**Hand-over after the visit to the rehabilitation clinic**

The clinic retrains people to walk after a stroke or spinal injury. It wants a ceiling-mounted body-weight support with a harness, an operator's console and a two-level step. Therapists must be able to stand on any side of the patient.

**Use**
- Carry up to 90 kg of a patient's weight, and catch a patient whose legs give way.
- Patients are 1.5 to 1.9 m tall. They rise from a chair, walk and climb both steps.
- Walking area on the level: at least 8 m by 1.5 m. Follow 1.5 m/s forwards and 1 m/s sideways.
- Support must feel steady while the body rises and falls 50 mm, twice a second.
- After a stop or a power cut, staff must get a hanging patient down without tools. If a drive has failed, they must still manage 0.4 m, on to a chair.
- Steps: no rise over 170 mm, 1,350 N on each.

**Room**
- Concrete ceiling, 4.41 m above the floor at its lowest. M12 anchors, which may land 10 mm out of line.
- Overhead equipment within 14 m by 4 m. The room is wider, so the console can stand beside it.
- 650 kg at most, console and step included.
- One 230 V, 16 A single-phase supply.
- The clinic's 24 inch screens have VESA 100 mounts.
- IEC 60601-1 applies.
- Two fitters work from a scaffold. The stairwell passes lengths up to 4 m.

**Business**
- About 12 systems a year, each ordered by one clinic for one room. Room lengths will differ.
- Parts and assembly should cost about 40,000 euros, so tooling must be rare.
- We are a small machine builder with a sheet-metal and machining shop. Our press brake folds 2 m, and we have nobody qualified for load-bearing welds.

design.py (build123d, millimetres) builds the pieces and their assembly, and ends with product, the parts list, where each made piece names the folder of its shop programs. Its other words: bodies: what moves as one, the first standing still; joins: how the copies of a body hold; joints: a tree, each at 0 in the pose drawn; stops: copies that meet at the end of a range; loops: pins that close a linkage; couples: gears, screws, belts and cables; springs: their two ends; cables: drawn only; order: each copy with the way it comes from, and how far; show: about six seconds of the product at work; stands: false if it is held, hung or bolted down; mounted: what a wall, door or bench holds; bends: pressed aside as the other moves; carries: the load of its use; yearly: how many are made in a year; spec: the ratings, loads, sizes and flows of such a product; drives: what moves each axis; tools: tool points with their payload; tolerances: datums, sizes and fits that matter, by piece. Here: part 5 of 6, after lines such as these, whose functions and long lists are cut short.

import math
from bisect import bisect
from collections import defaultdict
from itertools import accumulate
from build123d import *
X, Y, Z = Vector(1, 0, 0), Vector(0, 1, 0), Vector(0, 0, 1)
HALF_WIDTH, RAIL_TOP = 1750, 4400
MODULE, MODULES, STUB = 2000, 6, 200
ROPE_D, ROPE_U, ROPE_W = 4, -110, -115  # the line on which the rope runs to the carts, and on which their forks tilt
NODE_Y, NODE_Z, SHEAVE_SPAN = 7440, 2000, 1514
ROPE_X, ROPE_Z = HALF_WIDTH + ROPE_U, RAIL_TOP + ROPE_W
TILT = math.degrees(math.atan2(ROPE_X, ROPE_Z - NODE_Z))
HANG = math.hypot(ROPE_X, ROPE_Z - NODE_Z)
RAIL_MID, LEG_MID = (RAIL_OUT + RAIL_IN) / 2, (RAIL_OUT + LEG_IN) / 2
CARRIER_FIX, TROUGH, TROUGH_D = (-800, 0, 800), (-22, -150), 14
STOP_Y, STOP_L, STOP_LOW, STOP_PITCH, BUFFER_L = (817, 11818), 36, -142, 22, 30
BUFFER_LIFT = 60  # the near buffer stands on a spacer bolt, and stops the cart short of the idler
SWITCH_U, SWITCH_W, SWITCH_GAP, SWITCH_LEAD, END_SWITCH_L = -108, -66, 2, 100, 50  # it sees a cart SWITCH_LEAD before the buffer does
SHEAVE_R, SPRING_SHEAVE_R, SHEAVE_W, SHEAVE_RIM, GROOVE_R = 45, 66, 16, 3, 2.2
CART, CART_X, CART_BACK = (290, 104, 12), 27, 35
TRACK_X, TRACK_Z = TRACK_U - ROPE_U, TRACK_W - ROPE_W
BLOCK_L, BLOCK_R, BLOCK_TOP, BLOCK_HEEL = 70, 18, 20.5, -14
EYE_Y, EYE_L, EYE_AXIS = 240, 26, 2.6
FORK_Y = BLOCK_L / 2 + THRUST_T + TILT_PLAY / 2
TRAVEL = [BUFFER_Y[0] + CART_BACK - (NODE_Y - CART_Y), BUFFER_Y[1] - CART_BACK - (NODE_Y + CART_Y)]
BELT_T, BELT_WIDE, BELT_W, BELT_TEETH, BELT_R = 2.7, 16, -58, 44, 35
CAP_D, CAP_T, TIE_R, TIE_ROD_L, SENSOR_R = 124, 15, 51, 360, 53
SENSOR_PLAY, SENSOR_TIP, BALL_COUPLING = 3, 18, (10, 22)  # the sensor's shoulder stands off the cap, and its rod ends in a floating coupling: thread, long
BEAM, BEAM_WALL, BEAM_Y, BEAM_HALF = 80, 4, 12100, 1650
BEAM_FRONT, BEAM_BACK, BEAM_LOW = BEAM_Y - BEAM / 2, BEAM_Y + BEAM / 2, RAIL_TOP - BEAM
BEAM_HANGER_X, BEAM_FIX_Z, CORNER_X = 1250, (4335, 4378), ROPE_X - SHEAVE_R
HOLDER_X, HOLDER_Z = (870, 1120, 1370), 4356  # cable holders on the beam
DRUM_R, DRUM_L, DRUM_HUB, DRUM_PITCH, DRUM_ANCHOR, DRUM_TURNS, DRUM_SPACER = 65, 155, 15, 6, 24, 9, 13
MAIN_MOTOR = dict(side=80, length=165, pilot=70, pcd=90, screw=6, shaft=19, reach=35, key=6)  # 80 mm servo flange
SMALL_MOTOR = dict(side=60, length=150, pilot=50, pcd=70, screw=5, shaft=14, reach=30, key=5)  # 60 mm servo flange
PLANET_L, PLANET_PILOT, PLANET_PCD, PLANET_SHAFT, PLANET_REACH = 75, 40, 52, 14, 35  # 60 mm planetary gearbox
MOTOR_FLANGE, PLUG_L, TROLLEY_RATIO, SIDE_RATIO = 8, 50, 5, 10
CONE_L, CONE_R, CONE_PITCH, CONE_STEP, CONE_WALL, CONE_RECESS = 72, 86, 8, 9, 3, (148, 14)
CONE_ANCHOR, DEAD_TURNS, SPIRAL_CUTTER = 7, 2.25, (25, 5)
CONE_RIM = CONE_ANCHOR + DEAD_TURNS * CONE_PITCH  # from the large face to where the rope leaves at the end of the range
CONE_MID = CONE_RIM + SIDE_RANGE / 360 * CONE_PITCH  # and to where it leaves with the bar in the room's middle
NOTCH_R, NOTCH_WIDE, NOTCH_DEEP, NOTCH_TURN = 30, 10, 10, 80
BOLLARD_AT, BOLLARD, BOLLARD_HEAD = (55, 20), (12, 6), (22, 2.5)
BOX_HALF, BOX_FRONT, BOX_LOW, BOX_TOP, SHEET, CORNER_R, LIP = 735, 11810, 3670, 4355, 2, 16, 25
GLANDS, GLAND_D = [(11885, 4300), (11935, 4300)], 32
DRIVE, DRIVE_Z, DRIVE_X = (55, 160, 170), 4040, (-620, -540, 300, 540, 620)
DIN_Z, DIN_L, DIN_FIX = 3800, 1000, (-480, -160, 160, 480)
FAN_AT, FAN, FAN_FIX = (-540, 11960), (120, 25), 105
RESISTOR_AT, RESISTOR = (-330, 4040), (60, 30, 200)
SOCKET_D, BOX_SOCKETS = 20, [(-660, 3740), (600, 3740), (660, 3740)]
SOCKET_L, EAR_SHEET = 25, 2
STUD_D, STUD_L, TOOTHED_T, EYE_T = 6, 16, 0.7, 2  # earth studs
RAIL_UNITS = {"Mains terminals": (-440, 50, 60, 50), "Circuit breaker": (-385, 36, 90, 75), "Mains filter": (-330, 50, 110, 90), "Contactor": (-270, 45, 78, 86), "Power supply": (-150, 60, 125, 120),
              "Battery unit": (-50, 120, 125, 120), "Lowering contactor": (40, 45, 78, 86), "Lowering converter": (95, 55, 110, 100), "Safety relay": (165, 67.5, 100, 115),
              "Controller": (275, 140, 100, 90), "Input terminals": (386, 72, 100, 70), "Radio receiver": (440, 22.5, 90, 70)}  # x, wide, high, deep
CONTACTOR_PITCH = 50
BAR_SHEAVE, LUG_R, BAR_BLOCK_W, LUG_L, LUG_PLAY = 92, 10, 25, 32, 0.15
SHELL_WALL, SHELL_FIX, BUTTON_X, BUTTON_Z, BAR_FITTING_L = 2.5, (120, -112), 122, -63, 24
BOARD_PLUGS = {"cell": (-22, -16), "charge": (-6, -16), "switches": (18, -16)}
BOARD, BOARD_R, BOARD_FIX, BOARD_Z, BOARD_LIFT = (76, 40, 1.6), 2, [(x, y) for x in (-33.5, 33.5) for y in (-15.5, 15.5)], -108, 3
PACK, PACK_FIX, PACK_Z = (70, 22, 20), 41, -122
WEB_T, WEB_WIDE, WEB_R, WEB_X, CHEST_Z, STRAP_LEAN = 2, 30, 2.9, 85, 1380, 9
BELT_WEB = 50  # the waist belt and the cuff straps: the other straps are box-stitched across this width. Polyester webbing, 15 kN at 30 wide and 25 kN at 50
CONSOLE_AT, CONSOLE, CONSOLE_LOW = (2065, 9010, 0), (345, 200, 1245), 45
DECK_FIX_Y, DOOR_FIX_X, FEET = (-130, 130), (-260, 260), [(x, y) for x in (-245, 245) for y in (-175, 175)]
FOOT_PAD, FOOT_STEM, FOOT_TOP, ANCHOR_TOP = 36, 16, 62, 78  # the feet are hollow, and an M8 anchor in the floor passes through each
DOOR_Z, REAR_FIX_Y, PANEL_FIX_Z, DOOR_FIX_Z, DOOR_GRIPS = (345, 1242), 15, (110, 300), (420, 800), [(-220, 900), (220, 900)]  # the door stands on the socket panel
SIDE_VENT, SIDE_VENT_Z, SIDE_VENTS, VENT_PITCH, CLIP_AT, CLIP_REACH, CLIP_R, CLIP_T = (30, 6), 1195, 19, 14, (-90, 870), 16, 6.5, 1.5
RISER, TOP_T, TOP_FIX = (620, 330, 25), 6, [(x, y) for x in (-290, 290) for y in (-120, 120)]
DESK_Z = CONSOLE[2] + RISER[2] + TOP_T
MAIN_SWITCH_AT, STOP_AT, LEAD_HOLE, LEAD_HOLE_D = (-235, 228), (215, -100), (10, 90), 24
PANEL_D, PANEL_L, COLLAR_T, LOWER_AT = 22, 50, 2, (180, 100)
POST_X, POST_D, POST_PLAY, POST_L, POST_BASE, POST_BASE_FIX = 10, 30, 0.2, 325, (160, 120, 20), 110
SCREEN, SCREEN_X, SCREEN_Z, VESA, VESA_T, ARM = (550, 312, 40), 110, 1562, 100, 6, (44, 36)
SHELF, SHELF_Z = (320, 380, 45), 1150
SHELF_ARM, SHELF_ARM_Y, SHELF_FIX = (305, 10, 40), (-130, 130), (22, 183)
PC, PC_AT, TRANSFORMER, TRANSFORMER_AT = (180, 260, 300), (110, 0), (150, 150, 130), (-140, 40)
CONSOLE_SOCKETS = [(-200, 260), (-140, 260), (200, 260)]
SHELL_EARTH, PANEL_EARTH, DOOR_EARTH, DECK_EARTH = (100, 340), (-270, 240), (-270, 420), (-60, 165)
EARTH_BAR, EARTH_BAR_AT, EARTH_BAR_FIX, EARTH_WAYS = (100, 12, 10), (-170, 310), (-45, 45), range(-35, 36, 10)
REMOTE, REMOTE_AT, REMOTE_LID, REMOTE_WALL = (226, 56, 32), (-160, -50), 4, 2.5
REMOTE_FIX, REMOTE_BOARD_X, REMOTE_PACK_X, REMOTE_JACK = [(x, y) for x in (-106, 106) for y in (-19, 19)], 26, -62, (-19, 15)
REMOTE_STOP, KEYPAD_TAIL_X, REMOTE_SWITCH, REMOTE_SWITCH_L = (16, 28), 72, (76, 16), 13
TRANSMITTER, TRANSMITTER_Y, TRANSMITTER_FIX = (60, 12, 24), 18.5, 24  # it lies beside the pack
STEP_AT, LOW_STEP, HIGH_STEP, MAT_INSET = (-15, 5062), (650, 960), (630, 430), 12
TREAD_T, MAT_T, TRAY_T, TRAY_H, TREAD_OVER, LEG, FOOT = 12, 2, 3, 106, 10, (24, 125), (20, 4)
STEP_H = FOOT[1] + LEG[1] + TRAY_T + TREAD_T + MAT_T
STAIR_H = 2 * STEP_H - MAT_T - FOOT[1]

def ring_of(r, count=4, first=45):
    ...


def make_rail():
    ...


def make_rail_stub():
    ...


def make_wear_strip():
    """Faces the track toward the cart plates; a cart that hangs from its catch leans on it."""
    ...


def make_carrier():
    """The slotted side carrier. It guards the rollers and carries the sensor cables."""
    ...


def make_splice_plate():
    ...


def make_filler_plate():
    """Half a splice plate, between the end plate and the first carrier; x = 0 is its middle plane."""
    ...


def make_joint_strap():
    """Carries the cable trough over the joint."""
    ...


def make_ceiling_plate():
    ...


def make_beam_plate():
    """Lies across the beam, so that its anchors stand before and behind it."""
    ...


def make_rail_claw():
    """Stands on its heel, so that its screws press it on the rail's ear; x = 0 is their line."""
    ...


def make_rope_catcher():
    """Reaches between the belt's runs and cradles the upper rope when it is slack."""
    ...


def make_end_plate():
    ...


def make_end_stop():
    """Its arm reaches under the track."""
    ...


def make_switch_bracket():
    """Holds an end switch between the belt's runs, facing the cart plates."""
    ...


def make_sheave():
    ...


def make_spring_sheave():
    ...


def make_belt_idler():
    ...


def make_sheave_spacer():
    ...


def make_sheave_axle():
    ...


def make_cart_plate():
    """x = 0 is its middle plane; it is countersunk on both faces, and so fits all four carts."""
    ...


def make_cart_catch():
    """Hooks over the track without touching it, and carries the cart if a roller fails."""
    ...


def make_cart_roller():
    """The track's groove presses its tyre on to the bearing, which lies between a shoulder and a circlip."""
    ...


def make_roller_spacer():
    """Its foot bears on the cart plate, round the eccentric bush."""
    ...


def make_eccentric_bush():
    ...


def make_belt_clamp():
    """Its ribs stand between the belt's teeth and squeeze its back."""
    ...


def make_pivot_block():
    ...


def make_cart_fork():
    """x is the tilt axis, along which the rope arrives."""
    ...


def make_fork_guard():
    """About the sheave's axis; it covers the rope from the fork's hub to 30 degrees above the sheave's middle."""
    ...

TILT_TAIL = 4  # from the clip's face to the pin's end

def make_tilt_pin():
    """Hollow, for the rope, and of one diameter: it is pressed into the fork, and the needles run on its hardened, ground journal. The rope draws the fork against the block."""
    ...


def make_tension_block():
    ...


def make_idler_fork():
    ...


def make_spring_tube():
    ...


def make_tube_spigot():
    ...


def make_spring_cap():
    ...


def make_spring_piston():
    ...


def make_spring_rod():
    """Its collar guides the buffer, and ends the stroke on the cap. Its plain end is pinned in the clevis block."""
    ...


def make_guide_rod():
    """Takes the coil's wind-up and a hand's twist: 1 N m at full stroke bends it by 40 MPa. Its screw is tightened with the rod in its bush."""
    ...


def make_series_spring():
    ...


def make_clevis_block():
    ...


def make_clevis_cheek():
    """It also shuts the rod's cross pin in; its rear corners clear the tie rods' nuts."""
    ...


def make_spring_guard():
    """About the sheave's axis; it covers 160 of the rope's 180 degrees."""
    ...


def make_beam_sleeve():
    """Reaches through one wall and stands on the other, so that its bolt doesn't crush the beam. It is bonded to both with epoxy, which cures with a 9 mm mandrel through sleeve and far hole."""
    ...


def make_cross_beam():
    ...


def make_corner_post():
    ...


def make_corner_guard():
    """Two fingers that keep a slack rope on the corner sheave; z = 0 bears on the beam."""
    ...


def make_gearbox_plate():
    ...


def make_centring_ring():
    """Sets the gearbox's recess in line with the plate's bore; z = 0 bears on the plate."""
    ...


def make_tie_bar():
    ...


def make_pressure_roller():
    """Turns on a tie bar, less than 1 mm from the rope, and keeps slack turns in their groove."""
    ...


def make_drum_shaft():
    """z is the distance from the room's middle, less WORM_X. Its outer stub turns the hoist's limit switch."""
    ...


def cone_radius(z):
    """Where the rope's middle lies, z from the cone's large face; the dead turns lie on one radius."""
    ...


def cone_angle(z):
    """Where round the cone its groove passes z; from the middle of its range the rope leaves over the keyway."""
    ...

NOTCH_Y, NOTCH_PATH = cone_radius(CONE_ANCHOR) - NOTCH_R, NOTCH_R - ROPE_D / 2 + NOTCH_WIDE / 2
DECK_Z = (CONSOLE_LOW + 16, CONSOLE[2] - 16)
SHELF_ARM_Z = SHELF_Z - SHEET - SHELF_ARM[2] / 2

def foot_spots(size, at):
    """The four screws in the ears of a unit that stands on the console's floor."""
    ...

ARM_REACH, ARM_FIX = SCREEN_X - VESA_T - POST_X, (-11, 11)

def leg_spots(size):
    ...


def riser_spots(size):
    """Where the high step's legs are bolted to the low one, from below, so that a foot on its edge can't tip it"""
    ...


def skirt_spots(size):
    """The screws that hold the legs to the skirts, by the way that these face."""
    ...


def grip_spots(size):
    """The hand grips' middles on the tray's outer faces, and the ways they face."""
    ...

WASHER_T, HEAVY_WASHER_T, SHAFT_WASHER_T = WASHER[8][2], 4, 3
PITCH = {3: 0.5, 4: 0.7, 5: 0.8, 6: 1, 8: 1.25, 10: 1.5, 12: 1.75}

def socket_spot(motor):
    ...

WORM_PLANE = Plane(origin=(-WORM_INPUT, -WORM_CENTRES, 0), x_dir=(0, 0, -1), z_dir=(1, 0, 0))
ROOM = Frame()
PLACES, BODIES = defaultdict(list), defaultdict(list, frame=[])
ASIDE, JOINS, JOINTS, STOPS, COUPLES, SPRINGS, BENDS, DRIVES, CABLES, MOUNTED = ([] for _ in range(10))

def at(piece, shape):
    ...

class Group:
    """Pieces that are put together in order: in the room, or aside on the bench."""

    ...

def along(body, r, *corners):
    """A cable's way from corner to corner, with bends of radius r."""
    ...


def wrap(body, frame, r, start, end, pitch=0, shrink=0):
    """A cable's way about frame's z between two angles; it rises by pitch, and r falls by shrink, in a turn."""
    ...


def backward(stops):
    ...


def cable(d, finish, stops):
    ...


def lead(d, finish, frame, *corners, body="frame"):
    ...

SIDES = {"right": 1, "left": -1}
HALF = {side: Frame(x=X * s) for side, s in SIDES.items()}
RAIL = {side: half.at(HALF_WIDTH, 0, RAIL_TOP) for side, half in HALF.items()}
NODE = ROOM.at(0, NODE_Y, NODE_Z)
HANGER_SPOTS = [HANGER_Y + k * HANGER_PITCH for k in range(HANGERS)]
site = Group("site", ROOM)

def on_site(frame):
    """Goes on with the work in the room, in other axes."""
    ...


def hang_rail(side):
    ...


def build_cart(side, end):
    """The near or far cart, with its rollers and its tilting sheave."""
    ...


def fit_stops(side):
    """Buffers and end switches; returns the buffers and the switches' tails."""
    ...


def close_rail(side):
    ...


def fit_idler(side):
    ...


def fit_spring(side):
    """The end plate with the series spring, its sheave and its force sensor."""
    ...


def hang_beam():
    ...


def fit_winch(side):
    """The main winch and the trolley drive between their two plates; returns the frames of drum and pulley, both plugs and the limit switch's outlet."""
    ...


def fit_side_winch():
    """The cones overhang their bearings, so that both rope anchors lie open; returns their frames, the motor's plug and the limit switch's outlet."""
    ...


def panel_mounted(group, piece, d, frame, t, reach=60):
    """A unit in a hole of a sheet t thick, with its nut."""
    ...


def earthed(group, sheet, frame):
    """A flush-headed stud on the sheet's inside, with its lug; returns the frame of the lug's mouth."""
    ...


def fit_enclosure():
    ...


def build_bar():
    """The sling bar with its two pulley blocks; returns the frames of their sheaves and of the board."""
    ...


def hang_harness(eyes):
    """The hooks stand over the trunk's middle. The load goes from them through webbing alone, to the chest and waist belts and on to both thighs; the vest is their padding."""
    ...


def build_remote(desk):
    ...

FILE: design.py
def build_console():
    frame, (a, b, h) = ROOM.at(*CONSOLE_AT), CONSOLE
    desk = frame.at(0, 0, DESK_Z)
    console, base, roof, top, arm, panel, door = (Group(name, frame) for name in ("console", "console base", "console roof", "console top", "screen", "socket panel", "console door"))
    decks = base.put("Console floor", frame.at(0, 0, CONSOLE_LOW)), roof.put("Console roof", frame.at(0, 0, h, z=-Z, x=-X))
    lugs = [earthed(base, decks[0], frame.at(*DECK_EARTH, CONSOLE_LOW + SHEET, x=Y)), earthed(roof, decks[1], frame.at(-DECK_EARTH[0], DECK_EARTH[1], h - SHEET, z=-Z, x=-Y))]
    for group, sheet, z in zip((base, roof), decks, DECK_Z):
        group.clinch(sheet, -Y, *[(x, b - 2 * SHEET, z) for x in DOOR_FIX_X])
        for s in (-1, 1):
            group.clinch(sheet, X * -s, *[(s * (a - 2 * SHEET), y, z) for y in DECK_FIX_Y])
    base.clinch(decks[0], -Z, *[(x, y, CONSOLE_LOW) for x, y in foot_spots(PC, PC_AT) + foot_spots(TRANSFORMER, TRANSFORMER_AT)])
    feet = base.put("Levelling foot", *[frame.at(x, y, 0) for x, y in FEET], way=-Z)
    base.rings(f"Thin nut M{FOOT_STEM}", Z, *[(x, y, CONSOLE_LOW + SHEET) for x, y in FEET])
    for piece, size, spot in (("Computer", PC, PC_AT), ("Transformer", TRANSFORMER, TRANSFORMER_AT)):
        base.put(piece, frame.at(*spot, CONSOLE_LOW + SHEET))
        base.screws("Button screw M4x8", -Z, *[(x, y, CONSOLE_LOW + SHEET + EAR_SHEET) for x, y in foot_spots(size, spot)])
    lugs.append(earthed(console, console.put("Console shell", frame), frame.at(SHEET - a, *SHELL_EARTH, z=X, x=-Y)))
    console.screws("Button screw M6x12, thread lock", -X, (a, *CLIP_AT))
    console.put("Cable clip", frame.at(a - SHEET, *CLIP_AT, z=-X, x=Z), travel=20)
    console.rings("Nut M6", -X, (a - SHEET - CLIP_T, *CLIP_AT))
    console.put("Shelf arm", *[frame.at(a, y, SHELF_ARM_Z) for y in SHELF_ARM_Y], way=X, travel=2 * a + 20)
    console.screws("Button screw M5x12, thread lock", X, *[(-a, y, SHELF_ARM_Z) for y in SHELF_ARM_Y])
    shelf = console.put("Console shelf", frame.at(a, 0, SHELF_Z), way=X, travel=SHELF[0] + 20)
    console.screws("Button screw M4x10", -Z, *[(a + x, y, SHELF_Z) for x in SHELF_FIX for y in SHELF_ARM_Y])
    panel_mounted(console, "Main switch", PANEL_D, frame.at(MAIN_SWITCH_AT[0], -b, MAIN_SWITCH_AT[1], z=-Y), SHEET)
    console.take(base, Y, 450)
    console.take(roof, Z, 60)
    for s in (-1, 1):
        console.screws("Button screw M4x8", X * -s, *[(s * a, y, z) for y in DECK_FIX_Y for z in DECK_Z])
    console.put("Console riser", frame.at(0, 0, h))
    board = top.put("Console top", desk.at(0, 0, -TOP_T))
    JOINS.append([top.put("Desk grommet", desk.at(*LEAD_HOLE, -TOP_T / 2)), board, "snap"])
    top.put("Post base", desk.at(POST_X, 0, 0))
    top.put("Screen post", desk.at(POST_X, 0, POST_BASE[2]))
    top.screws("Cap screw M8x45", Z, (POST_X, 0, DESK_Z - TOP_T))
    top.screws("Cap screw M8x20", Z, (POST_X + POST_BASE_FIX, 0, DESK_Z - TOP_T))
    top.put("Stop collar", desk.at(*STOP_AT, 0))
    panel_mounted(top, "Stop button", PANEL_D, desk.at(*STOP_AT, COLLAR_T), TOP_T + COLLAR_T)
    panel_mounted(top, "Lowering button", PANEL_D, desk.at(*LOWER_AT, 0), TOP_T)
    console.take(top, Z)
    console.screws("Sunk screw M6x45", -Z, *[(x, y, DESK_Z) for x, y in TOP_FIX])
    console.rings("Lock nut M6", -Z, *[(x, y, h - SHEET) for x, y in TOP_FIX])
    arm.put("Screen arm", frame.at(POST_X, 0, SCREEN_Z))
    arm.put("Screen plate", frame.at(SCREEN_X - VESA_T, 0, SCREEN_Z), way=X)
    arm.screws("Sunk screw M6x25, thread lock", -X, *[(SCREEN_X, y, SCREEN_Z) for y in ARM_FIX])
    arm.put("Screen", frame.at(SCREEN_X, 0, SCREEN_Z, z=X))
    arm.screws("Button screw M4x12", X, *[(SCREEN_X - VESA_T, u * VESA / 2, SCREEN_Z + v * VESA / 2) for u in (-1, 1) for v in (-1, 1)])
    console.take(arm, Z, 120)
    console.screws("Set screw M8x10", X, (POST_X - POST_D / 2 - 10, 0, SCREEN_Z))
    sheets, side_fix = (panel.put("Socket panel", frame.at(0, b, 0)), door.put("Console door", frame.at(0, b, 0))), lambda x, heights: [(x, b - REAR_FIX_Y, z) for z in heights]
    for group, sheet, (x, z), way, heights in zip((panel, door), sheets, (PANEL_EARTH, DOOR_EARTH), (X, -X), (PANEL_FIX_Z, DOOR_FIX_Z)):
        lugs.append(earthed(group, sheet, frame.at(x, b - SHEET, z, z=-Y, x=way)))
        for s in (-1, 1):
            group.clinch(sheet, X * -s, *side_fix(s * (a - 2 * SHEET), heights))
    for piece, (x, z) in zip(("Mains inlet", "Mains outlet", "Signal socket"), CONSOLE_SOCKETS):
        panel_mounted(panel, piece, SOCKET_D, frame.at(x, b, z, z=Y), SHEET)
    panel.put("Earth bar", frame.at(EARTH_BAR_AT[0], b - SHEET, EARTH_BAR_AT[1], z=-Y))
    panel.screws("Button screw M4x8", -Y, *[(EARTH_BAR_AT[0] + x, b, EARTH_BAR_AT[1]) for x in EARTH_BAR_FIX])
    JOINS.extend([grip, sheets[1], "press"] for grip in door.rings("Door grip", Y, *[(x, b, z) for x, z in DOOR_GRIPS]))

    def shut(work, group, deck_z, heights):
        work.take(group, Y)
        work.screws("Button screw M4x8", -Y, *[(x, b, deck_z) for x in DOOR_FIX_X])
        for s in (-1, 1):
            work.screws("Button screw M4x8", X * -s, *side_fix(s * a, heights))

    shut(console, panel, DECK_Z[0], PANEL_FIX_Z)
    work = on_site(frame)
    work.take(console, X, 500)
    # It is a fixed console: 500 N at the desk's edge pull two of the anchors with 720 N each. They are set through the feet, from inside.
    anchors = work.rings("Floor anchor", Z, *[(x, y, 0) for x, y in FEET], travel=FOOT_TOP + 10)
    for piece, t in (("Washer M8", 0), ("Lock nut M8", WASHER_T)):
        work.rings(piece, Z, *[(x, y, FOOT_TOP + t) for x, y in FEET])
    shut(work, door, DECK_Z[1], DOOR_FIX_Z)
    remote, case, remote_board = build_remote(desk)
    site.take(remote, Z)
    JOINS.append([case, board, "rests"])
    for piece, x, y in (("Keyboard", a + 110, 0), ("Mouse", a + 245, 110)):
        JOINS.append([site.put(piece, frame.at(x, y, SHELF_Z)), shelf, "rests"])
    MOUNTED.extend(feet + anchors)
    return frame, lugs, remote_board


def build_step(name, size, frame):
    step, deck_z = Group(f"{name} step", frame), FOOT[1] + LEG[1] + TRAY_T
    tray_at = frame.at(0, 0, deck_z)
    tray = step.put(f"{name} step tray", tray_at)
    for spot, way in grip_spots(size):
        JOINS.append([step.put("Step grip", tray_at.at(*spot, z=way, x=Z.cross(way))), tray, "press"])
    legs = step.put("Step leg", *[frame.at(x, y, FOOT[1], x=X * math.copysign(1, x) if x * y > 0 else Y * math.copysign(1, y)) for x, y in leg_spots(size)], way=-Z, travel=150)
    for way, spots in skirt_spots(size):
        step.screws("Button screw M5x10", -way, *[p + Z * deck_z for p in spots])
    tread = step.put(f"{name} step tread", tray_at)
    step.screws("Sunk screw M8x30", -Z, *[(x, y, deck_z + TREAD_T) for x, y in leg_spots(size)])
    JOINS.append([step.put(f"{name} step mat", tray_at.at(0, 0, TREAD_T)), tread, "glue"])
    return step, legs


def build_stair():
    (low, legs), (high, _) = build_step("Low", LOW_STEP, ROOM.at(*STEP_AT, 0)), build_step("High", HIGH_STEP, ROOM.at(*STEP_AT, STAIR_H - STEP_H))
    low.take(high, Z)
    low.washered("Washer M8", WASHER_T, "Cap screw M8x30", Z, *[(x, y, FOOT[1] + LEG[1]) for x, y in riser_spots(LOW_STEP)])
    feet = low.put("Rubber foot", *[low.frame.at(x, y, FOOT[1]) for x, y in leg_spots(LOW_STEP)], way=-Z)
    JOINS.extend([foot, leg, "glue"] for foot, leg in zip(feet, legs))
    site.take(low, Z)
    MOUNTED.extend(feet)  # the step only stands on the floor, and is carried where it is needed


def on_cone(cone):
    """The rope's way from its spliced eye on the bollard, through the notch and round the dead turns, to where it leaves the spiral."""
    lap, rim = lambda *a: wrap("side winch", *a), cone_radius(CONE_RIM)
    reach, eye_r = Vector(BOLLARD_AT[0], BOLLARD_AT[1] - NOTCH_Y), (BOLLARD[0] + ROPE_D) / 2
    leave = math.degrees(math.atan2(reach.Y, reach.X) + math.acos((NOTCH_R - eye_r) / reach.length))
    return [*lap(cone.at(*BOLLARD_AT, CONE_RECESS[1] - BOLLARD[1] / 2), eye_r, leave - 270, leave), *lap(cone.at(0, NOTCH_Y, CONE_ANCHOR), NOTCH_R, leave, 90),
            *lap(cone.at(0, 0, CONE_ANCHOR), rim, cone_angle(CONE_ANCHOR), cone_angle(CONE_RIM), CONE_PITCH)[1:], *lap(cone.at(0, 0, CONE_RIM), rim, cone_angle(CONE_RIM), -5, CONE_PITCH, CONE_STEP)[1:]]


def reeve(side, carts, spring, idler, drum, pulley, block_sheave, cone):
    """The main rope (braided HMPE, 15 kN; 1 kN in a fall), the toothed belt (5 kN) and the link between the two carts."""
    (near, near_sheave, _), (far, far_sheave, _) = carts
    drop = HANG - SHEAVE_R - BAR_SHEAVE
    splay = math.degrees(math.atan2(SHEAVE_SPAN / 2, drop) - math.asin(2 * SHEAVE_R / math.hypot(SHEAVE_SPAN / 2, drop)))
    legs = [[(f"{side} {end} cart", cart.point(0, -FORK_Y - TILT_TAIL, 0), cart.y), *wrap(f"{side} {end} fork", sheave_at, SHEAVE_R, -90, -splay)] for end, cart, sheave_at in (("near", near, near_sheave), ("far", far, far_sheave))]
    under = wrap(f"{side} block", block_sheave, SHEAVE_R, 180 + splay, 360 - splay)
    on_drum = wrap(f"{side} drum", drum.at(0, 0, DRUM_ANCHOR), DRUM_R, 0, 360 * DRUM_TURNS + 90, DRUM_PITCH)
    spiral = on_cone(cone)
    corner = wrap("frame", HALF[side].at(CORNER_X, BEAM_Y, ROPE_Z), SHEAVE_R, 0, 95)
    round_spring = wrap(f"{side} spring", spring, SPRING_SHEAVE_R, 180, 360)
    off = lambda here, there: ("frame", here[1] + (there[1] - here[1]).normalized() * 25, there[1] - here[1])
    cable(ROPE_D, "#b0283c plastic", [*on_drum, off(on_drum[-1], round_spring[0]), off(round_spring[0], on_drum[-1])[:2] + (round_spring[0][1] - on_drum[-1][1],), *round_spring, *legs[0], *(under if side == "right" else backward(under)), *backward(legs[1]),
                                      *corner, off(corner[-1], spiral[-1]), *backward([*spiral, off(spiral[-1], corner[-1])])])
    pair = (("near", near), ("far", far))
    ends, middles = ([(f"{side} {end} cart", cart.point(0, s * (BLOCK_L / 2 + 1), BELT_W - BELT_R - ROPE_W), cart.y * s) for end, cart in pair] for s in (-1, 1))
    round_idler, round_pulley = wrap("frame", idler, BELT_R, 270, 90), wrap("frame", pulley, BELT_R, 90, -90)
    round_pulley[2] = (f"{side} pulley", *round_pulley[2][1:])
    cable(BELT_T, "black rubber", [ends[0], *round_idler, *round_pulley, *backward(ends[1:])])
    cable(BELT_T, "black rubber", [middles[0], *backward(middles[1:])])
    # The link, stainless wire rope 7 x 19 of 3.5 kN with swaged eyes, keeps the carts together if the belt lets go
    cable(2.5, "stainless steel", [(f"{side} {end} cart", cart.point(CART_X - EYE_AXIS, EYE_Y + EYE_L, TRACK_Z), Y) for end, cart in pair])


def install():
    MOUNTED.extend(site.put("Ceiling plate", *[RAIL[side].at(RAIL_MID, y, 0) for side in SIDES for y in HANGER_SPOTS]))
    MOUNTED.extend(site.put("Beam plate", *[ROOM.at(s * BEAM_HANGER_X, BEAM_Y, RAIL_TOP, x=Y) for s in SIDES.values()], way=-Z))
    rigs = {}
    for side in SIDES:
        hang_rail(side)
        far, near = build_cart(side, "far"), build_cart(side, "near")
        stops = fit_stops(side)
        close_rail(side)
        rigs[side] = dict(carts=(near, far), stops=stops, idler=fit_idler(side), spring=fit_spring(side))
        STOPS.extend({"joint": name, "at": end, "between": [cart[2], stop[0]]} for name, end, cart, stop in zip((f"{side} travel", f"{side} far travel"), TRAVEL, (near, far), stops))
    beam_lug = hang_beam()
    winches = {side: fit_winch(side) for side in SIDES}
    cones, side_plug, limit = fit_side_winch()
    wall, box_lugs = fit_enclosure()
    sheaves, bar_board, eyes = build_bar()
    hang_harness(eyes)
    console, lugs, remote_board = build_console()
    build_stair()
    for side, rig in rigs.items():
        reeve(side, rig["carts"], rig["spring"][0], rig["idler"], *winches[side][:2], sheaves[side], cones[side])
        wire_rail(side, rig["spring"][1], [tail for _, tail in rig["stops"]], winches[side][4], wall)
        wire_motors(side, *winches[side][2:4], wall)
    wire_enclosure(wall, side_plug, limit, [*box_lugs, beam_lug])
    wire_console(console, lugs)
    wire_boards(bar_board, remote_board)


HYBRID, NETWORK, EARTH = "#e06a1e plastic", "#5a3d8a plastic", "yellow plastic"


def terminal(wall, name, across, up, k=0):
    """The mouth of a terminal on a unit's upper (1) or lower (-1) edge."""
    x, w, h, depth = RAIL_UNITS[name]
    return wall.point(x + k * CONTACTOR_PITCH + across * w / 4, DIN_Z + up * h / 2, 0.35 * depth)


def bridge(d, finish, a, b, height):
    """A lead between two terminals that face the same way."""
    lead(d, finish, ROOM, a, Vector(a.X, a.Y, height), Vector(b.X, b.Y, height), b)

def wire_rail(side, sensor, switches, limit, wall):
    """The leads of the potentiometer's two tracks and of both end switches lie in the carriers; that of the hoist's limit switch joins them at the last joint."""
    rail, half, end = RAIL[side], HALF[side], MODULES * MODULE + STUB + 15
    lanes = [(TROUGH[0] + a * 3.2, TROUGH[1] + b * 3.2) for a, b in ((1, 0), (0, 0), (-1, 0), (0, 1), (0, -1))]
    track = lambda y, u, w: [sensor.point(6.5, 0, y), sensor.point(45, 0, y), rail.point(u, y + 20, w)]
    starts = [track(25, *lanes[0])]
    for tail, (u, w), y in zip(switches, lanes[1:], (STOP_Y[0] - STOP_L, STOP_Y[1] + STOP_L / 2 + 8)):  # they cross the carts' way behind the stops
        out = tail - rail.x * 15
        starts.append([tail, out, Vector(out.X, y, out.Z), Vector(out.X, y, RAIL_TOP + w), rail.point(u, y, w)])
    starts += [track(35, *lanes[3]), [limit, limit + Y * 35, rail.point(lanes[4][0] - 35, limit.Y + 35, lanes[4][1]), rail.point(lanes[4][0], limit.Y + 70, lanes[4][1])]]
    ports = [("Input terminals", 0.4 + 0.5 * k) for k in range(3)] + [("Safety relay", 0.85 + 0.3 * k) for k in range(2)]
    for k, (start, (u, w), (unit, across)) in enumerate(zip(starts, lanes, ports)):
        z, port = BEAM_LOW - 8 - 3.2 * k, terminal(wall, unit, SIDES[side] * across, 1)
        turn, held = end + 4 * (4 - k), [(x, BEAM_BACK + 5, HOLDER_Z + 3.2 * (2 - k)) for x in (HOLDER_X[-1] + 90, HOLDER_X[0] - 30)]
        run = [half.point(*p) for p in ((HALF_WIDTH + u, turn, RAIL_TOP + w), (1560, turn, z), *held, (800, BEAM_BACK + 5, z), (770, BEAM_BACK - 20, z), (440 + 4 * k, BEAM_BACK - 20, z), (440 + 4 * k, BEAM_BACK - 20, 3900 + 4 * k))]
        lead(3, "dark grey plastic", ROOM, *start, *run, Vector(port.X, port.Y, run[-1].Z), port)


def drive_port(wall, x, height):
    return wall.point(x, DRIVE_Z + height, DRIVE[1] - 6)


def wire_motors(side, main_plug, small_plug, wall):
    """Hybrid cables: power, brake and encoder in one sheath."""
    half = HALF[side]
    for plug, (y, z), x in zip((main_plug, small_plug), GLANDS, DRIVE_X[:2]):
        port = drive_port(wall, -SIDES[side] * x, 60)
        inside = along("frame", 40, port, Vector(port.X, y, port.Z), Vector(port.X, y, z), half.point(BOX_HALF + 20, y, z))
        bow = [("frame", plug.origin + half.way((-70, -60, -25)), half.x)] if plug is small_plug else []
        cable(10, HYBRID, [*inside, *bow, ("frame", plug.origin, -plug.z)])


def wire_enclosure(wall, side_plug, limit, lugs):
    top, low, grey, blue = DIN_Z + 85, DIN_Z - 85, "grey plastic", "blue plastic"
    t, tail = lambda *a: terminal(wall, *a), lambda k: wall.point(*BOX_SOCKETS[k], SOCKET_L - SHEET)
    for k, name, across, d, finish in ((0, "Mains terminals", -1, 8, grey), (1, "Safety relay", 1.5, 4, grey), (1, "Battery unit", -1, 4, grey), (1, "Controller", 1, 5, NETWORK), (2, "Radio receiver", 1, 3, "black plastic")):
        a, b = tail(k), t(name, across, -1)
        lead(d, finish, ROOM, a, a - Y * 35, Vector(a.X, a.Y - 35, low - 4 * k), Vector(b.X, b.Y, low - 4 * k), b)
    for d, finish, a, b, height in ((7, grey, t("Mains terminals", 1, 1), t("Circuit breaker", 0, 1), top), (7, grey, t("Circuit breaker", 0, -1), t("Mains filter", -1, -1), low),
                                    (7, grey, t("Mains filter", 1, 1), t("Contactor", -1, 1), top), (7, grey, t("Contactor", -1, -1), t("Contactor", -1, -1, 1), low),
                                    (5, grey, t("Mains filter", 1, -1), t("Power supply", -1, -1), low - 12), (4, blue, t("Power supply", 1, 1), t("Battery unit", -1, 1), top),
                                    (4, blue, t("Battery unit", 1.5, 1), t("Safety relay", -1.5, 1), top), (4, blue, t("Safety relay", 1.5, 1), t("Controller", -1, 1), top),
                                    (4, blue, t("Battery unit", 0.5, -1), t("Input terminals", 0, -1), low - 32), (4, blue, t("Input terminals", 1, -1), t("Radio receiver", -1.5, -1), low + 8),
                                    (6, blue, t("Battery unit", 1.5, -1), t("Lowering contactor", -1, -1), low), (4, blue, t("Safety relay", -1.5, -1), t("Contactor", 1, -1), low - 20),
                                    (4, blue, t("Safety relay", -0.5, -1), t("Contactor", 1, -1, 1), low - 26), (4, grey, t("Safety relay", 0.5, -1), t("Radio receiver", -0.3, -1), low - 16),
                                    (4, blue, t("Safety relay", -1, -1), t("Contactor", 0, -1), low - 8), (4, blue, t("Contactor", 1, 1), t("Contactor", 1, 1, 1), top - 12),
                                    (4, blue, t("Contactor", 0, -1, 1), t("Lowering contactor", 0, -1), low + 8), (4, blue, t("Lowering contactor", 1, -1), t("Safety relay", 0, -1), low + 4),
                                    (6, blue, t("Lowering contactor", 1, 1), t("Lowering converter", -1, 1), top - 6), (4, blue, t("Input terminals", -1, -1), t("Safety relay", 1, -1), low + 4),
                                    (5, NETWORK, t("Controller", 1, 1), t("Input terminals", -1.8, 1), top), (5, NETWORK, t("Controller", 1.5, 1), t("Radio receiver", 0, 1), top - 8)):
        bridge(d, finish, a, b, height)
    under = lambda x, depth: wall.point(x, DRIVE_Z - DRIVE[2] / 2, depth)
    for d, finish, source, depth, height in ((7, grey, t("Contactor", -1, 1, 1), 75, 3920), (5, NETWORK, t("Controller", 0, 1), 100, 3912), (4, blue, t("Safety relay", -0.5, 1), 120, 3904), (4, blue, t("Lowering contactor", -1, 1), 140, 3896)):
        for chain in (DRIVE_X[1::-1], DRIVE_X[2:]):
            for a, b in zip([source, *[under(x + math.copysign(12, x), depth) for x in chain]], [under(x - math.copysign(12, x), depth) for x in chain]):
                bridge(d, finish, a, b, height)
    over = lambda x, depth: wall.point(x, DRIVE_Z + DRIVE[2] / 2, depth)
    bridge(6, "white plastic", wall.point(RESISTOR_AT[0] - 18, DRIVE_Z + RESISTOR[2] / 2, 18), over(DRIVE_X[1], 70), DRIVE_Z + 135)
    for a, b in zip(DRIVE_X, DRIVE_X[1:]):
        bridge(6, "white plastic", over(a + 12, 55), over(b - 12, 55), DRIVE_Z + 110)
    relay, converter, bus = t("Safety relay", 0.5, 1), t("Lowering converter", 1, 1), over(DRIVE_X[2] - 12, 80)
    lead(4, grey, ROOM, limit, Vector(relay.X, limit.Y, limit.Z), Vector(relay.X, relay.Y, limit.Z), relay)
    bridge(6, "white plastic", converter, bus, DRIVE_Z + 125)
    fan, supply = Vector(FAN_AT[0] + FAN[0] / 2, FAN_AT[1], BOX_LOW + 15), t("Power supply", 1, -1)
    lead(3, blue, ROOM, fan, Vector(supply.X, fan.Y, fan.Z), Vector(supply.X, supply.Y, fan.Z), supply)
    for k, lug in enumerate(lugs):
        earth, bend, level = t("Mains terminals", -1.7 + 0.35 * k, 1), lug.point(0, 25, 0), lugs[0].origin.Z + 4 * k
        rise = [Vector(bend.X, bend.Y, level)] * bool(k)
        lead(3, EARTH, ROOM, earth, Vector(earth.X, earth.Y, level), *[Vector(earth.X, bend.Y, level)] * bool(k), *rise, bend, lug.origin)
    port = drive_port(wall, DRIVE_X[2], -55)
    lead(10, HYBRID, ROOM, side_plug.origin, side_plug.point(0, 0, 60), Vector(port.X, port.Y - 90, side_plug.origin.Z), port - Y * 90, port)


def wire_console(frame, lugs):
    a, b, h = CONSOLE
    floor, inside = CONSOLE_LOW + SHEET, b - SOCKET_L
    (x1, z1), (x2, z2), (x3, z3) = CONSOLE_SOCKETS
    (sx, sz), (tx, ty), (px, py), pc, iron = MAIN_SWITCH_AT, TRANSFORMER_AT, PC_AT, floor + PC[2], floor + TRANSFORMER[2]
    grey, black = "grey plastic", "black plastic"
    lead(8, grey, frame, (x1, inside, z1), (x1, 60, z1), (sx - 5, -60, sz), (sx - 5, PANEL_L - b, sz))
    floor_lug, roof_lug, shell_lug, panel_lug, door_lug = ([lug.point(0, 30, 0) - frame.origin, lug.origin - frame.origin] for lug in lugs)
    earths = [[(shell_lug[0].X + 30, shell_lug[0].Y, shell_lug[0].Z), *shell_lug], [(panel_lug[0].X, 150, panel_lug[0].Z), *panel_lug],
              [(-285, 150, 120), (-320, 150, 120), (-320, 150, door_lug[0].Z), *door_lug],  # with slack, to set the door aside
              *[[(x - 6, 140, z), (x - 6, inside, z)] for x, z in CONSOLE_SOCKETS[:2]], [(tx - 15, ty + 50, EARTH_BAR_AT[1]), (tx - 15, ty + 50, iron)],
              [(-115, 140, 100), *floor_lug], [(-135, 150, h - 60), *roof_lug]]
    for x, rest in zip(EARTH_WAYS, earths):
        x, y, z = EARTH_BAR_AT[0] + x, b - SHEET - EARTH_BAR[2], EARTH_BAR_AT[1]
        lead(3, EARTH, frame, *map(tuple, [(x, y, z), (x, 150, z), *rest]))
    lead(8, grey, frame, (sx + 5, PANEL_L - b, sz), (sx + 5, -90, sz), (x2, 0, z2), (x2, inside, z2))
    lead(6, grey, frame, (sx, PANEL_L - b, sz - 6), (sx, -110, sz - 6), (tx - 30, ty - 30, sz - 6), (tx - 30, ty - 30, iron))
    lead(6, black, frame, (tx + 30, ty, iron), (tx + 30, ty, pc + 60), (px - 50, py, pc + 60), (px - 50, py, pc))
    lead(5, NETWORK, frame, (px + PC[0] / 2 - 10, PC[1] / 2, z3), (px + PC[0] / 2 - 10, 150, z3), (x3, 160, z3), (x3, inside, z3))
    for k, (spot, tail) in enumerate(((STOP_AT, DESK_Z + COLLAR_T - PANEL_L), (LOWER_AT, DESK_Z - PANEL_L))):
        level, x = pc + 60 + 10 * k, x3 + 30 + 10 * k
        held = (a - SHEET - CLIP_R, CLIP_AT[0] + CLIP_REACH + 4.2 * (k - 0.5))
        lead(4, grey, frame, (*spot, tail), (*spot, CLIP_AT[1] + 180), (*held, CLIP_AT[1] + 80), (*held, level), (x, 150, level), (x, 150, z3 - 5 * k), (x3 + 4, inside - 8, z3 - 5 * k), (x3 + 4, inside, z3 - 5 * k))
    lead(4, grey, frame, (sx, PANEL_L - b, sz + 6), (sx, -120, sz + 6), (sx, -120, pc + 90), (x3 + 50, 150, pc + 90), (x3 + 50, 150, z3 + 5), (x3 + 4, inside - 8, z3 + 5), (x3 + 4, inside, z3 + 5))
    lead(8, black, frame, (px, py + 60, pc), (px, py + 60, pc + 200), (*LEAD_HOLE, pc + 400), (*LEAD_HOLE, SCREEN_Z - 75), (SCREEN_X, LEAD_HOLE[1], SCREEN_Z - 75))


def wire_boards(bar_board, remote_board):
    top, remote = BOARD[2] + 1.5, remote_board.at(-REMOTE_BOARD_X, 0, -REMOTE_WALL - 9)
    plug = lambda board, name, k=0: [board.point(BOARD_PLUGS[name][0] + k, BOARD_PLUGS[name][1] - drop, top) for drop in (3, 9)]
    red, white, black, high = "red plastic", "white plastic", "black plastic", REMOTE[2] - 6

    def from_remote_plug(name, k, finish, level, *corners):
        a, b = plug(remote_board, name, k)
        lead(1.2, finish, remote, a, b + remote.y * 2, (REMOTE_BOARD_X + BOARD_PLUGS[name][0] + k, -23, level), *corners)

    for k, finish in ((-1.25, black), (0, white), (1.25, red)):  # the pack's minus, thermistor and plus
        a, b = plug(bar_board, "cell", k)
        lead(1.2, finish, NODE, a, b, (-70 + k, b.Y - NODE_Y, b.Z - NODE_Z), (-70 + k, b.Y - NODE_Y, -104), (-70 + k, 8, -104), (-52, 8 + k, PACK_Z), (-PACK[0] / 2, 8 + k, PACK_Z), body="bar")
        x = REMOTE_PACK_X + PACK[0] / 2
        from_remote_plug("cell", k, finish, high - 3, (x + 7, k, high - 3), (x + 7, k, 18), (x, k, 18))
    for k, finish in ((-0.625, red), (0.625, black)):
        for name, s, shift in (("switches", -1, -1.25), ("charge", 1, 0)):
            a, b = plug(bar_board, name, k + shift)
            b -= Z * (1.5 + s)
            x = -s * 70
            lead(1.2, finish, NODE, a, b, (x + k, b.Y - NODE_Y, b.Z - NODE_Z), (x + k, b.Y - NODE_Y, -101), (x + k, 0, -101), (-s * BUTTON_X + k, 0, -101), (-s * BUTTON_X + k, 0, BUTTON_Z - BAR_FITTING_L), body="bar")
        for name, shift, (x, z) in (("charge", 0, REMOTE_JACK), ("switches", -1.25, REMOTE_SWITCH)):
            y = REMOTE_SWITCH_L - REMOTE[1] / 2
            from_remote_plug(name, k + shift, finish, high - 3, (x + k, y + 6, high - 3), (x + k, y + 6, z), (x + k, y, z))
        x = REMOTE_PACK_X + TRANSMITTER[0] / 2
        from_remote_plug("switches", k + 1.25, finish, high + 3, (x + 9, TRANSMITTER_Y + k, high + 3), (x + 9, TRANSMITTER_Y + k, 12), (x, TRANSMITTER_Y + k, 12))
    for k, finish in ((-1.9, red), (-0.6, red), (0.6, white), (1.9, white)):  # each of the stop's two break contacts has its own pair
        x, end, z = REMOTE[0] / 2 - REMOTE_STOP[1], REMOTE_PACK_X + TRANSMITTER[0] / 2, REMOTE[2] / 2 + 4
        lead(1.2, finish, remote, (x, k, z), (x - 6, k, z), (x - 9, 9 + k, high), (end + 22, 9 + k, high), (end + 12, TRANSMITTER_Y + k, z), (end, TRANSMITTER_Y + k, z))
    tail = REMOTE_WALL + 9 + BOARD[2] + 1
    lead(0.3, "dark grey plastic", remote, (REMOTE_BOARD_X + BOARD[0] / 2, 0, tail), (KEYPAD_TAIL_X, 0, tail), (KEYPAD_TAIL_X, 0, REMOTE[2] + REMOTE_LID))


install()


# ---------------------------------------------------------------- what each piece is

ALU, ALU_SHEET, EXTRUDED, STEEL, SHEET_STEEL, C45, STAINLESS = "aluminium 6061-T6", "aluminium 5052-H32", "aluminium 6063-T6", "mild steel S235", "steel DC01", "steel C45", "stainless steel 303"
ACETAL, BRIGHT, BLACK, WHITE = "acetal (POM)", "aluminium", "black paint", "#d9d9db paint"
MADE = {
    (EXTRUDED, BRIGHT): ["Rail", "Rail stub", "Cross beam"],
    (EXTRUDED, WHITE): ["Spring tube"],
    (SHEET_STEEL, "#8e9092 paint"): ["Carrier", "Joint strap"],
    (SHEET_STEEL, WHITE): ["Enclosure chassis", "Enclosure roof", "Console shell", "Console floor", "Console roof", "Socket panel", "Console door", "Console shelf"],
    (STEEL, "zinc steel"): ["Splice plate", "Filler plate", "Cart catch", "Beam bracket", "Shaft washer", "Drum spacer", "Cone spacer", "Beam sleeve", "Tube spigot", "Corner guard"],
    (ALU_SHEET, BRIGHT): ["Rope catcher", "Switch bracket", "Low step tray", "High step tray"],
    (ALU_SHEET, "black anodised"): ["Wear strip"],
    (ALU_SHEET, WHITE): ["Enclosure cover", "Right wall", "Left wall"],
    (ALU, BRIGHT): ["Ceiling plate", "Beam plate", "Rail claw", "Cart plate", "Pivot block", "Cart fork", "Tension block", "Idler fork", "Spring cap", "Clevis block", "Clevis cheek", "Gearbox plate", "Centring ring",
                    "Right bearing plate", "Left bearing plate", "Spiral cone", "Bearing block", "Keeper plate", "Winch spine", "Side motor plate", "Bar block", "Bar hub", "Bar core", "Ring spacer", "Step leg", "Belt clamp", "Shelf arm"],
    (ALU, "black anodised"): ["End stop", "Sheave", "Spring sheave", "Belt idler", "Post base", "Screen post", "Screen arm", "Screen plate"],
    (ALU, WHITE): ["Console top"],
    (ALU, "#8e9092 paint"): ["End plate"],
    (STAINLESS, "stainless steel"): ["Sheave spacer", "Sheave axle", "Node pin", "Roller spacer", "Eccentric bush", "Spring rod", "Guide rod", "Corner post", "Tie bar", "Rope bollard", "Node yoke", "Swivel collar"],
    ("stainless steel 304", "stainless steel"): ["Strap ring"],
    (C45, "blackened steel"): ["Drum shaft", "Pulley shaft", "Cone shaft"],
    ("case-hardening steel 16MnCr5", "blackened steel"): ["Tilt pin"],
    ("spring steel", "blackened steel"): ["Series spring"],
    (ACETAL, "white plastic"): ["Cart roller", "Spring piston", "Pressure roller", "Rope keeper", "Fork guard", "Spring guard"],
    ("PA6", "#e8e4d4 plastic"): ["Main drum"],
    ("PA12", "black plastic"): ["Bar shell", "Remote case", "Remote lid"],
    ("fabric", "black fabric"): ["Harness vest", "Vest flap", "Vest belt", "Waist belt", "Shoulder strap", "Anchor strap", "Thigh cuff", "Cuff strap", "Leg strap"],
    ("MDF", BLACK): ["Console riser"],
    ("plywood", "dark grey paint"): ["Low step tread", "High step tread"],
    ("rubber", "dark grey rubber"): ["Low step mat", "High step mat"],
    ("FR4", "green"): ["Radio board"],
}


def thread(d, start, way, length, male=False, pitch=None):
    return {"male": male, "d": d, "pitch": pitch or PITCH[d], "from": list(start), "to": list(Vector(start) + way * length)}


def taps(d, length, way, *points):
    return [thread(d, p, way, length) for p in points]


def bought(name, material, finish, grams, *threads):
    return {"bought": name, "material": material, "finish": finish, "grams": grams, **({"threads": list(threads)} if threads else {})}


def panel_thread(d, length):
    return thread(d, (0, 0, 0), -Z, length, True, 1.5)


def plug_thread(motor):
    return thread(20, Vector(socket_spot(motor)) + X * 16, -X, 14, True, 1)


MAIN_SERVO, SMALL_SERVO = "servo motor 230 V 750 W 2.4 N m with brake 3.2 N m and absolute encoder", "servo motor 230 V 400 W 1.27 N m with brake 1.3 N m and absolute encoder"
WORM_GEAR, SENSOR = "worm gearbox NMRV 050 40:1, self-locking", "linear potentiometer with two separate tracks of 5 kOhm, 200 mm stroke"
STANDARDS = {"Cap screw": "ISO4762", "Hex screw": "ISO4017", "Button screw": "ISO7380", "Sunk screw": "ISO10642", "Set screw": "ISO4026", "Nut": "ISO4032", "Lock nut": "ISO10511", "Thin nut": "ISO4035", "Washer": "ISO7089", "Clip": "DIN6799",
             "Clinch nut": "CLINCH", "Dowel": "ISO2338", "Tapping screw": "TAPPING"}
BOUGHT = {
    **{name: {"bought": f"{STANDARDS[kind]} {size}"} for name in PLACES for kind, _, size in [name.partition(",")[0].rpartition(" ")] if kind in STANDARDS},
    **{f"Bearing {size} {ring} ring": {"bought": f"BEARING {size}"} for size in ("6001", "6005", "6202", "6205") for ring in ("inner", "outer")},
    **{f"Bearing {size} {ring} ring": bought(f"double-row ball bearing {size}-2RS", "steel", "steel", g) for size, grams in (("30/8", (5, 15)), ("3201", (14, 44))) for ring, g in zip(("inner", "outer"), grams)},
    "Needle bearing": bought("drawn-cup needle bearing HK 1612", "steel", "steel", 12), "Thrust washer": bought("PTFE-lined thrust washer 16 x 30 x 1.5", "bronze", "bronze", 6),
    "Circlip 22": {**bought("internal circlip DIN 472 22 x 1", "spring steel", "blackened steel", 1), "flexible": True},
    "Circlip 25": {**bought("external circlip DIN 471 25 x 1.2", "spring steel", "blackened steel", 2), "flexible": True},
    "Wave washer 25": bought("wave spring washer 25.2 x 32, 3 high when free, 150 N", "spring steel", "blackened steel", 2),
    "Switch spacer": bought("spacer sleeve 5.3 x 10 x 8", "aluminium", BRIGHT, 1),
    "Tie rod": {"bought": f"ROD M6x{TIE_ROD_L}"}, "Remote socket": {"bought": "JACK 5.5x2.1"}, "Rubber foot": {"bought": "FOOT 20x4"},
    "Wide washer M6": bought("wide washer ISO 7093 M6", "steel", "zinc steel", 3), "Heavy washer M8": bought("heavy washer DIN 7349 M8", "steel", "zinc steel", 9),
    "Earth stud": {"bought": f"STUD M{STUD_D}x{STUD_L}"},
    "Toothed lock washer M6": bought("toothed lock washer DIN 6798 M6", "steel", "zinc steel", 0.4), "Earth lug": bought("ring lug M6 for 2.5 mm2", "copper", "tin", 2),
    **{f"Key {size}": bought(f"parallel key DIN 6885 A {size}", "steel", "steel", g) for size, g in (("5x5x20", 4), ("8x7x50", 21), ("8x7x100", 43))},
    "Slot nut": bought("slot nut 8 M6", "steel", "zinc steel", 15, thread(6, (0, 0, -1), -Z, 7.5)),
    "Flanged bush": bought("flanged sintered bronze bush 16 x 20 x 15", "bronze", "bronze", 16),
    "Board spacer": bought("nylon spacer 3.2 x 6 x 3", "PA6", "white plastic", 0.1),
    "Buffer": bought("rubber buffer 20 x 30 with M6 stud", "rubber", "black rubber", 15, thread(6, (0, 0, 0), -Z, 12, True)),
    "Spacer bolt": bought("hexagon spacer bolt M6 x 60, 13 across flats", "steel", "zinc steel", 66, thread(6, (0, 0, 0), -Z, 12, True), thread(6, (0, 0, BUFFER_LIFT), -Z, 15)),
    "End switch": bought("inductive end switch M8 x 1, 24 V, 3 mm range on all metals", "stainless steel", "stainless steel", 22, thread(8, (0, 0, 0), -Z, END_SWITCH_L, True, 1)),
    "Cable eye": bought("swaged eye terminal for 2.5 mm line", "stainless steel", "stainless steel", 4),
    "Belt pulley": bought("toothed pulley AT5, 44 teeth, for a 16 mm belt", "aluminium", BRIGHT, 210),
    "Coupling": bought("rigid clamp coupling 14 x 14, 50 N m", "steel", "blackened steel", 180),
    "Oldham coupling": bought("Oldham coupling 14 x 14 with clamp hubs, 40 N m", "steel", "blackened steel", 260),
    **{name: bought("geared rotary limit switch with a 14 mm hollow shaft and clamp ring, a cam for each end, two break contacts 24 V", material, finish, g) for name, material, finish, g in (("Limit switch", "PA6", "black plastic", 280), ("Limit switch hub", "steel", "steel", 130))},
    "Spring buffer": bought("cellular polyurethane buffer 45 x 25 x 125", "foam", "#d8c48a plastic", 70),
    "Main motor": bought(MAIN_SERVO, "aluminium", BLACK, 2700, plug_thread(MAIN_MOTOR)), "Main motor rotor": bought(MAIN_SERVO, "steel", "steel", 1100),
    "Small motor": bought(SMALL_SERVO, "aluminium", BLACK, 1350, plug_thread(SMALL_MOTOR)), "Small motor rotor": bought(SMALL_SERVO, "steel", "steel", 450),
    "Motor plug": bought("keyed hybrid motor plug with coupling nut, 15 A", "zinc", "nickel", 70, thread(20, (0, 0, 2), Z, 14, pitch=1)),
    **{f"Planetary {ratio} to 1 {part}": bought(f"planetary gearbox 60, {ratio}:1", material, finish, g, *threads) for ratio in (TROLLEY_RATIO, SIDE_RATIO) for part, material, finish, g, threads in (
        ("case", "aluminium", BRIGHT, 600, taps(5, 12, -Z, *[(x, y, 0) for x, y in ring_of(PLANET_PCD / 2)]) + taps(5, 14, Z, *[(x, y, -PLANET_L) for x, y in ring_of(SMALL_MOTOR["pcd"] / 2)])),
        ("sun", "steel", "steel", 130, []), ("carrier", "steel", "steel", 250, []))},
    **{f"{side.title()} worm gearbox": bought(WORM_GEAR, "aluminium", BRIGHT, 2500, *taps(6, 14, X, *[WORM_PLANE.from_local_coords((x, y, 0)) for x, y in ring_of(MAIN_MOTOR["pcd"] / 2)])) for side in SIDES},
    "Worm": bought(WORM_GEAR, "steel", "steel", 330), "Worm wheel": bought(WORM_GEAR, "bronze", "bronze", 1100),
    "Potentiometer": bought(SENSOR, "aluminium", "black anodised", 110, thread(5, (0, 0, 0), Z, 10)),
    "Potentiometer rod": bought(SENSOR, "stainless steel", "stainless steel", 24, thread(4, (0, 0, SENSOR_TIP), -Z, 15, True)),
    "Ball coupling": bought("floating ball coupling for a position sensor's rod, M4 in M10, thread lock", "stainless steel", "stainless steel", 18, thread(BALL_COUPLING[0], (0, 0, 0), -Z, BALL_COUPLING[1], True), thread(4, (0, 0, -BALL_COUPLING[1]), Z, 13)),
    "Guide bush": bought("flanged polymer plain bush 10 x 12 x 15", "acetal (POM)", "dark grey plastic", 1),
    "Servo drive": bought("servo drive 230 V 750 W, 12 A peak, with safe torque off, brake output and battery evacuation mode", "ABS", "dark grey plastic", 1300),
    "Braking resistor": bought("braking resistor 50 Ohm 200 W with thermal cut-out", "aluminium", BRIGHT, 650),
    "Mounting rail": bought("top-hat rail EN 60715 35 x 7.5", "steel", "zinc steel", 350),
    **{name: bought(what, "ABS", finish, g) for name, what, finish, g in (
        ("Mains terminals", "terminal block set 230 V 16 A with earth terminal", "grey plastic", 110), ("Circuit breaker", "two-pole circuit breaker 230 V C16", "white plastic", 230),
        ("Mains filter", "mains filter 230 V 16 A", BRIGHT, 550), ("Contactor", "contactor 230 V 18 A with mirror contact, coil 24 V with suppressor", "grey plastic", 340),
        ("Power supply", "power supply 230 V to 24 V 10 A", BRIGHT, 900), ("Safety relay", "configurable two-channel safety relay 24 V with four analogue inputs", "yellow plastic", 420),
        ("Controller", "real-time controller 24 V 20 W with fieldbus", "grey plastic", 900), ("Input terminals", "fieldbus input terminals 24 V with a watchdog output", "white plastic", 300),
        ("Battery unit", "DC back-up unit 24 V 10 A with sealed lead battery 3.4 Ah, charger, fuse, low-voltage cut-off and remote-off input", "dark grey plastic", 3300),
        ("Lowering contactor", "DC contactor 24 V 16 A with mirror contact, coil 24 V with suppressor", "grey plastic", 380),
        ("Lowering converter", "isolated converter 24 V to 320 V DC 100 W, with soft start, current limit and 1000 V blocking diode", BRIGHT, 600),
        ("Radio receiver", "two-channel safety radio receiver 24 V 2.4 GHz with a data port, and two stop contacts that open when the signal is lost", "grey plastic", 120))},
    "Fan": bought("fan 24 V 4 W, 120 mm", "ABS", "black plastic", 150),
    **{name: bought(f"cable grommet {size}", "rubber", "black rubber", g) for name, size, g in (("Carrier grommet", "10 x 14", 1), ("Desk grommet", "9 x 24", 6))},
    "Split gland": bought("split cable gland M32 with strain relief, for a 10 mm cable", "PA6", "grey plastic", 22, panel_thread(GLAND_D, 12)),
    "Cable holder": bought("self-adhesive cable holder 24 x 24", "PA6", "grey plastic", 2),
    **{name: bought("snap hook for 30 mm webbing, 10 kN", "steel", BLACK, g) for name, g in (("Snap hook", 60), ("Snap hook gate", 5))},
    **{name: bought(f"{shape} locking clamp buckle with adjuster for {wide} mm webbing, 9 kN", "aluminium", "black anodised", g) for name, shape, wide, g in (
        ("Buckle", "flat", WEB_WIDE, 20), ("Waist buckle", "flat", BELT_WEB, 30), ("Cuff buckle", "curved", BELT_WEB, 30))},
    "Lowering buckle": bought("cam clamp buckle for 30 mm webbing, 9 kN, with a friction bar and a hold-to-run lever that pays out under load", "aluminium", "black anodised", 65),
    "Tail keeper": bought("elastic strap keeper, 25 wide", "rubber", "black rubber", 6),
    "Mains inlet": bought("keyed panel inlet with pins, 230 V 16 A, M20", "PA6", "blue plastic", 18, panel_thread(SOCKET_D, SOCKET_L)),
    "Mains outlet": bought("keyed panel outlet with touch-proof sleeves, 230 V 16 A, M20", "PA6", "grey plastic", 18, panel_thread(SOCKET_D, SOCKET_L)),
    "Signal socket": bought("keyed panel socket for network, stop loop, lowering loop and off signal, M20", "PA6", "black plastic", 18, panel_thread(SOCKET_D, SOCKET_L)),
    "Radio antenna": bought("stub antenna 2.4 GHz, M20", "ABS", "black plastic", 40, panel_thread(SOCKET_D, SOCKET_L)),
    **{f"Panel nut M{d}": bought(f"panel nut M{d} x 1.5", "PA6", "black plastic", 3, thread(d, (0, 0, 0), Z, 6, pitch=1.5)) for d in (REMOTE_STOP[0], SOCKET_D, PANEL_D, GLAND_D)},
    "Main switch": bought("two-pole rotary main switch 230 V 20 A with an auxiliary break contact", "ABS", "black plastic", 70, panel_thread(PANEL_D, PANEL_L)),
    "Stop button": bought("emergency stop button, two break contacts 24 V", "ABS", "red plastic", 60, panel_thread(PANEL_D, PANEL_L)),
    "Remote stop": bought("latching emergency stop button 16 mm, two break contacts 3.3 V", "ABS", "red plastic", 20, panel_thread(*REMOTE_STOP)),
    "Lowering button": bought("hold-to-run push button, two make contacts 24 V", "ABS", "blue plastic", 45, panel_thread(PANEL_D, PANEL_L)),
    "Stop collar": bought("emergency stop collar 60", "ABS", "yellow plastic", 5),
    "Bar button": bought("latching on-off push button 12 mm, 5 V", "ABS", "black plastic", 8),
    "Remote switch": bought("latching on-off push button M8 x 1 with a guard ring, 5 V", "stainless steel", "stainless steel", 5, thread(8, (0, 0, 0), -Z, REMOTE_SWITCH_L, True, 1)),
    "Stop transmitter": bought("two-channel safety radio transmitter module 3.3 V 30 mA, 2.4 GHz, with two processors and antenna", "ABS", "yellow plastic", 20, *taps(3, 7, Z, (-TRANSMITTER_FIX, 0, 0), (TRANSMITTER_FIX, 0, 0))),
    "Charge socket": bought("panel socket 5.5 x 2.1, 5 V", "ABS", "black plastic", 5),
    "Cell pack": bought("lithium-ion pack 3.7 V 3.4 Ah with protection and thermistor", "ABS", "blue plastic", 55, *taps(3, 6, Z, (-PACK_FIX, 0, 0), (PACK_FIX, 0, 0))),
    "Keypad": bought("membrane keypad, eight keys, 10-way tail of 1 mm pitch", "PET", "dark grey plastic", 14),
    "Computer": bought("operator's computer 230 V 150 W", "steel", BLACK, 5500),
    "Transformer": bought("isolating transformer 230 V 600 VA with fuse", "steel", "grey paint", 8000),
    "Levelling foot": bought("hollow levelling foot M16 with a 9 mm bore, 36 mm", "steel", "blackened steel", 160, thread(FOOT_STEM, (0, 0, FOOT_TOP), -Z, FOOT_TOP - CONSOLE_LOW, True, 2)),
    "Floor anchor": bought("threaded rod M8, bonded in the floor with resin", "steel", "zinc steel", 31, thread(8, (0, 0, ANCHOR_TOP), -Z, 40, True)),
    "Earth bar": bought("earth terminal bar with eight screw terminals, 63 A", "brass", "brass", 90, *taps(4, 8, Z, *[(x, 0, 0) for x in EARTH_BAR_FIX])),
    "Cable clip": bought("P-clip for a 10 mm bundle, M6", "PA6", "black plastic", 2),
    "Screen": bought("touch screen 24 inch, 230 V 25 W", "ABS", "black plastic", 4500, *taps(4, 10, Z, *[(a * VESA / 2, b * VESA / 2, 0) for a in (-1, 1) for b in (-1, 1)])),
    "Keyboard": bought("cordless keyboard", "ABS", "black plastic", 450), "Mouse": bought("cordless mouse", "ABS", "black plastic", 90),
    **{name: bought("push-in recessed grip 150 x 26", "PP", "black plastic", 25) for name in ("Step grip", "Door grip")},
    "Mannequin": {**bought("display mannequin, 1.74 m", "foam", "#cfcfd1 plastic", 9000), "prop": True},
}


def pose(travel=0, across=0, lift=0, turn=0, load=0):
    """The joints' values that put the bar there."""
    ropes = {side: math.hypot(ROPE_X - s * across, ROPE_Z - NODE_Z - lift) - HANG for side, s in SIDES.items()}
    move = {"swivel": turn, "node": TILT - math.degrees(math.atan2(ROPE_X - across, ROPE_Z - NODE_Z - lift)), "side winch": math.degrees((ropes["left"] - ropes["right"]) / cone_radius(CONE_MID))}
    for side in SIDES:
        move |= {f"{side} travel": travel, f"{side} rope": ropes[side], f"{side} spring": load}
    return {name: round(value, 1) for name, value in move.items()}


if __name__ == "__main__":
    assembly = Compound(children=[
        *at("Ceiling plate", make_ceiling_plate()),  # Ceiling plate
        *at("Beam plate", make_beam_plate()),  # Beam plate
        *at("Rail", make_rail()),  # Rail
        *at("Wear strip", make_wear_strip()),  # Wear strip
        *at("Rail claw", make_rail_claw()),  # Rail claw
        *at("Rail stub", make_rail_stub()),  # Rail stub
        *at("Splice plate", make_splice_plate()),  # Splice plate
        *at("Filler plate", make_filler_plate()),  # Filler plate
        *at("Cart plate", make_cart_plate()),  # Cart plate
        *at("Pivot block", make_pivot_block()),  # Pivot block
        *at("Cart catch", make_cart_catch()),  # Cart catch
        *at("Eccentric bush", make_eccentric_bush()),  # Eccentric bush
        *at("Cart roller", make_cart_roller()),  # Cart roller
        *at("Roller spacer", make_roller_spacer()),  # Roller spacer
        *at("Belt clamp", make_belt_clamp()),  # Belt clamp
        *at("Cart fork", make_cart_fork()),  # Cart fork
        *at("Sheave", make_sheave()),  # Sheave
        *at("Sheave spacer", make_sheave_spacer()),  # Sheave spacer
        *at("Sheave axle", make_sheave_axle()),  # Sheave axle
        *at("Tilt pin", make_tilt_pin()),  # Tilt pin
        *at("Fork guard", make_fork_guard()),  # Fork guard
        *at("Switch bracket", make_switch_bracket()),  # Switch bracket
        *at("End stop", make_end_stop()),  # End stop
        *at("Carrier", make_carrier()),  # Carrier
        *at("Joint strap", make_joint_strap()),  # Joint strap
        *at("Rope catcher", make_rope_catcher()),  # Rope catcher
        *at("Idler fork", make_idler_fork()),  # Idler fork
        *at("Belt idler", make_belt_idler()),  # Belt idler
        *at("Tension block", make_tension_block()),  # Tension block
        *at("End plate", make_end_plate()),  # End plate
        *at("Tube spigot", make_tube_spigot()),  # Tube spigot
        *at("Spring tube", make_spring_tube()),  # Spring tube
        *at("Spring piston", make_spring_piston()),  # Spring piston
        *at("Spring rod", make_spring_rod()),  # Spring rod
        *at("Guide rod", make_guide_rod()),  # Guide rod
        *at("Series spring", make_series_spring()),  # Series spring
        *at("Spring cap", make_spring_cap()),  # Spring cap
        *at("Clevis block", make_clevis_block()),  # Clevis block
        *at("Clevis cheek", make_clevis_cheek()),  # Clevis cheek
        *at("Spring guard", make_spring_guard()),  # Spring guard
        *at("Spring sheave", make_spring_sheave()),  # Spring sheave
        *at("Cross beam", make_cross_beam()),  # Cross beam
        *at("Beam sleeve", make_beam_sleeve()),  # Beam sleeve
        *at("Corner post", make_corner_post()),  # Corner post
        *at("Corner guard", make_corner_guard()),  # Corner guard
        *at("Gearbox plate", make_gearbox_plate()),  # Gearbox plate
        *at("Tie bar", make_tie_bar()),  # Tie bar
        *at("Pressure roller", make_pressure_roller()),  # Pressure roller
        *at("Centring ring", make_centring_ring()),  # Centring ring
        *at("Drum shaft", make_drum_shaft()),  # Drum shaft
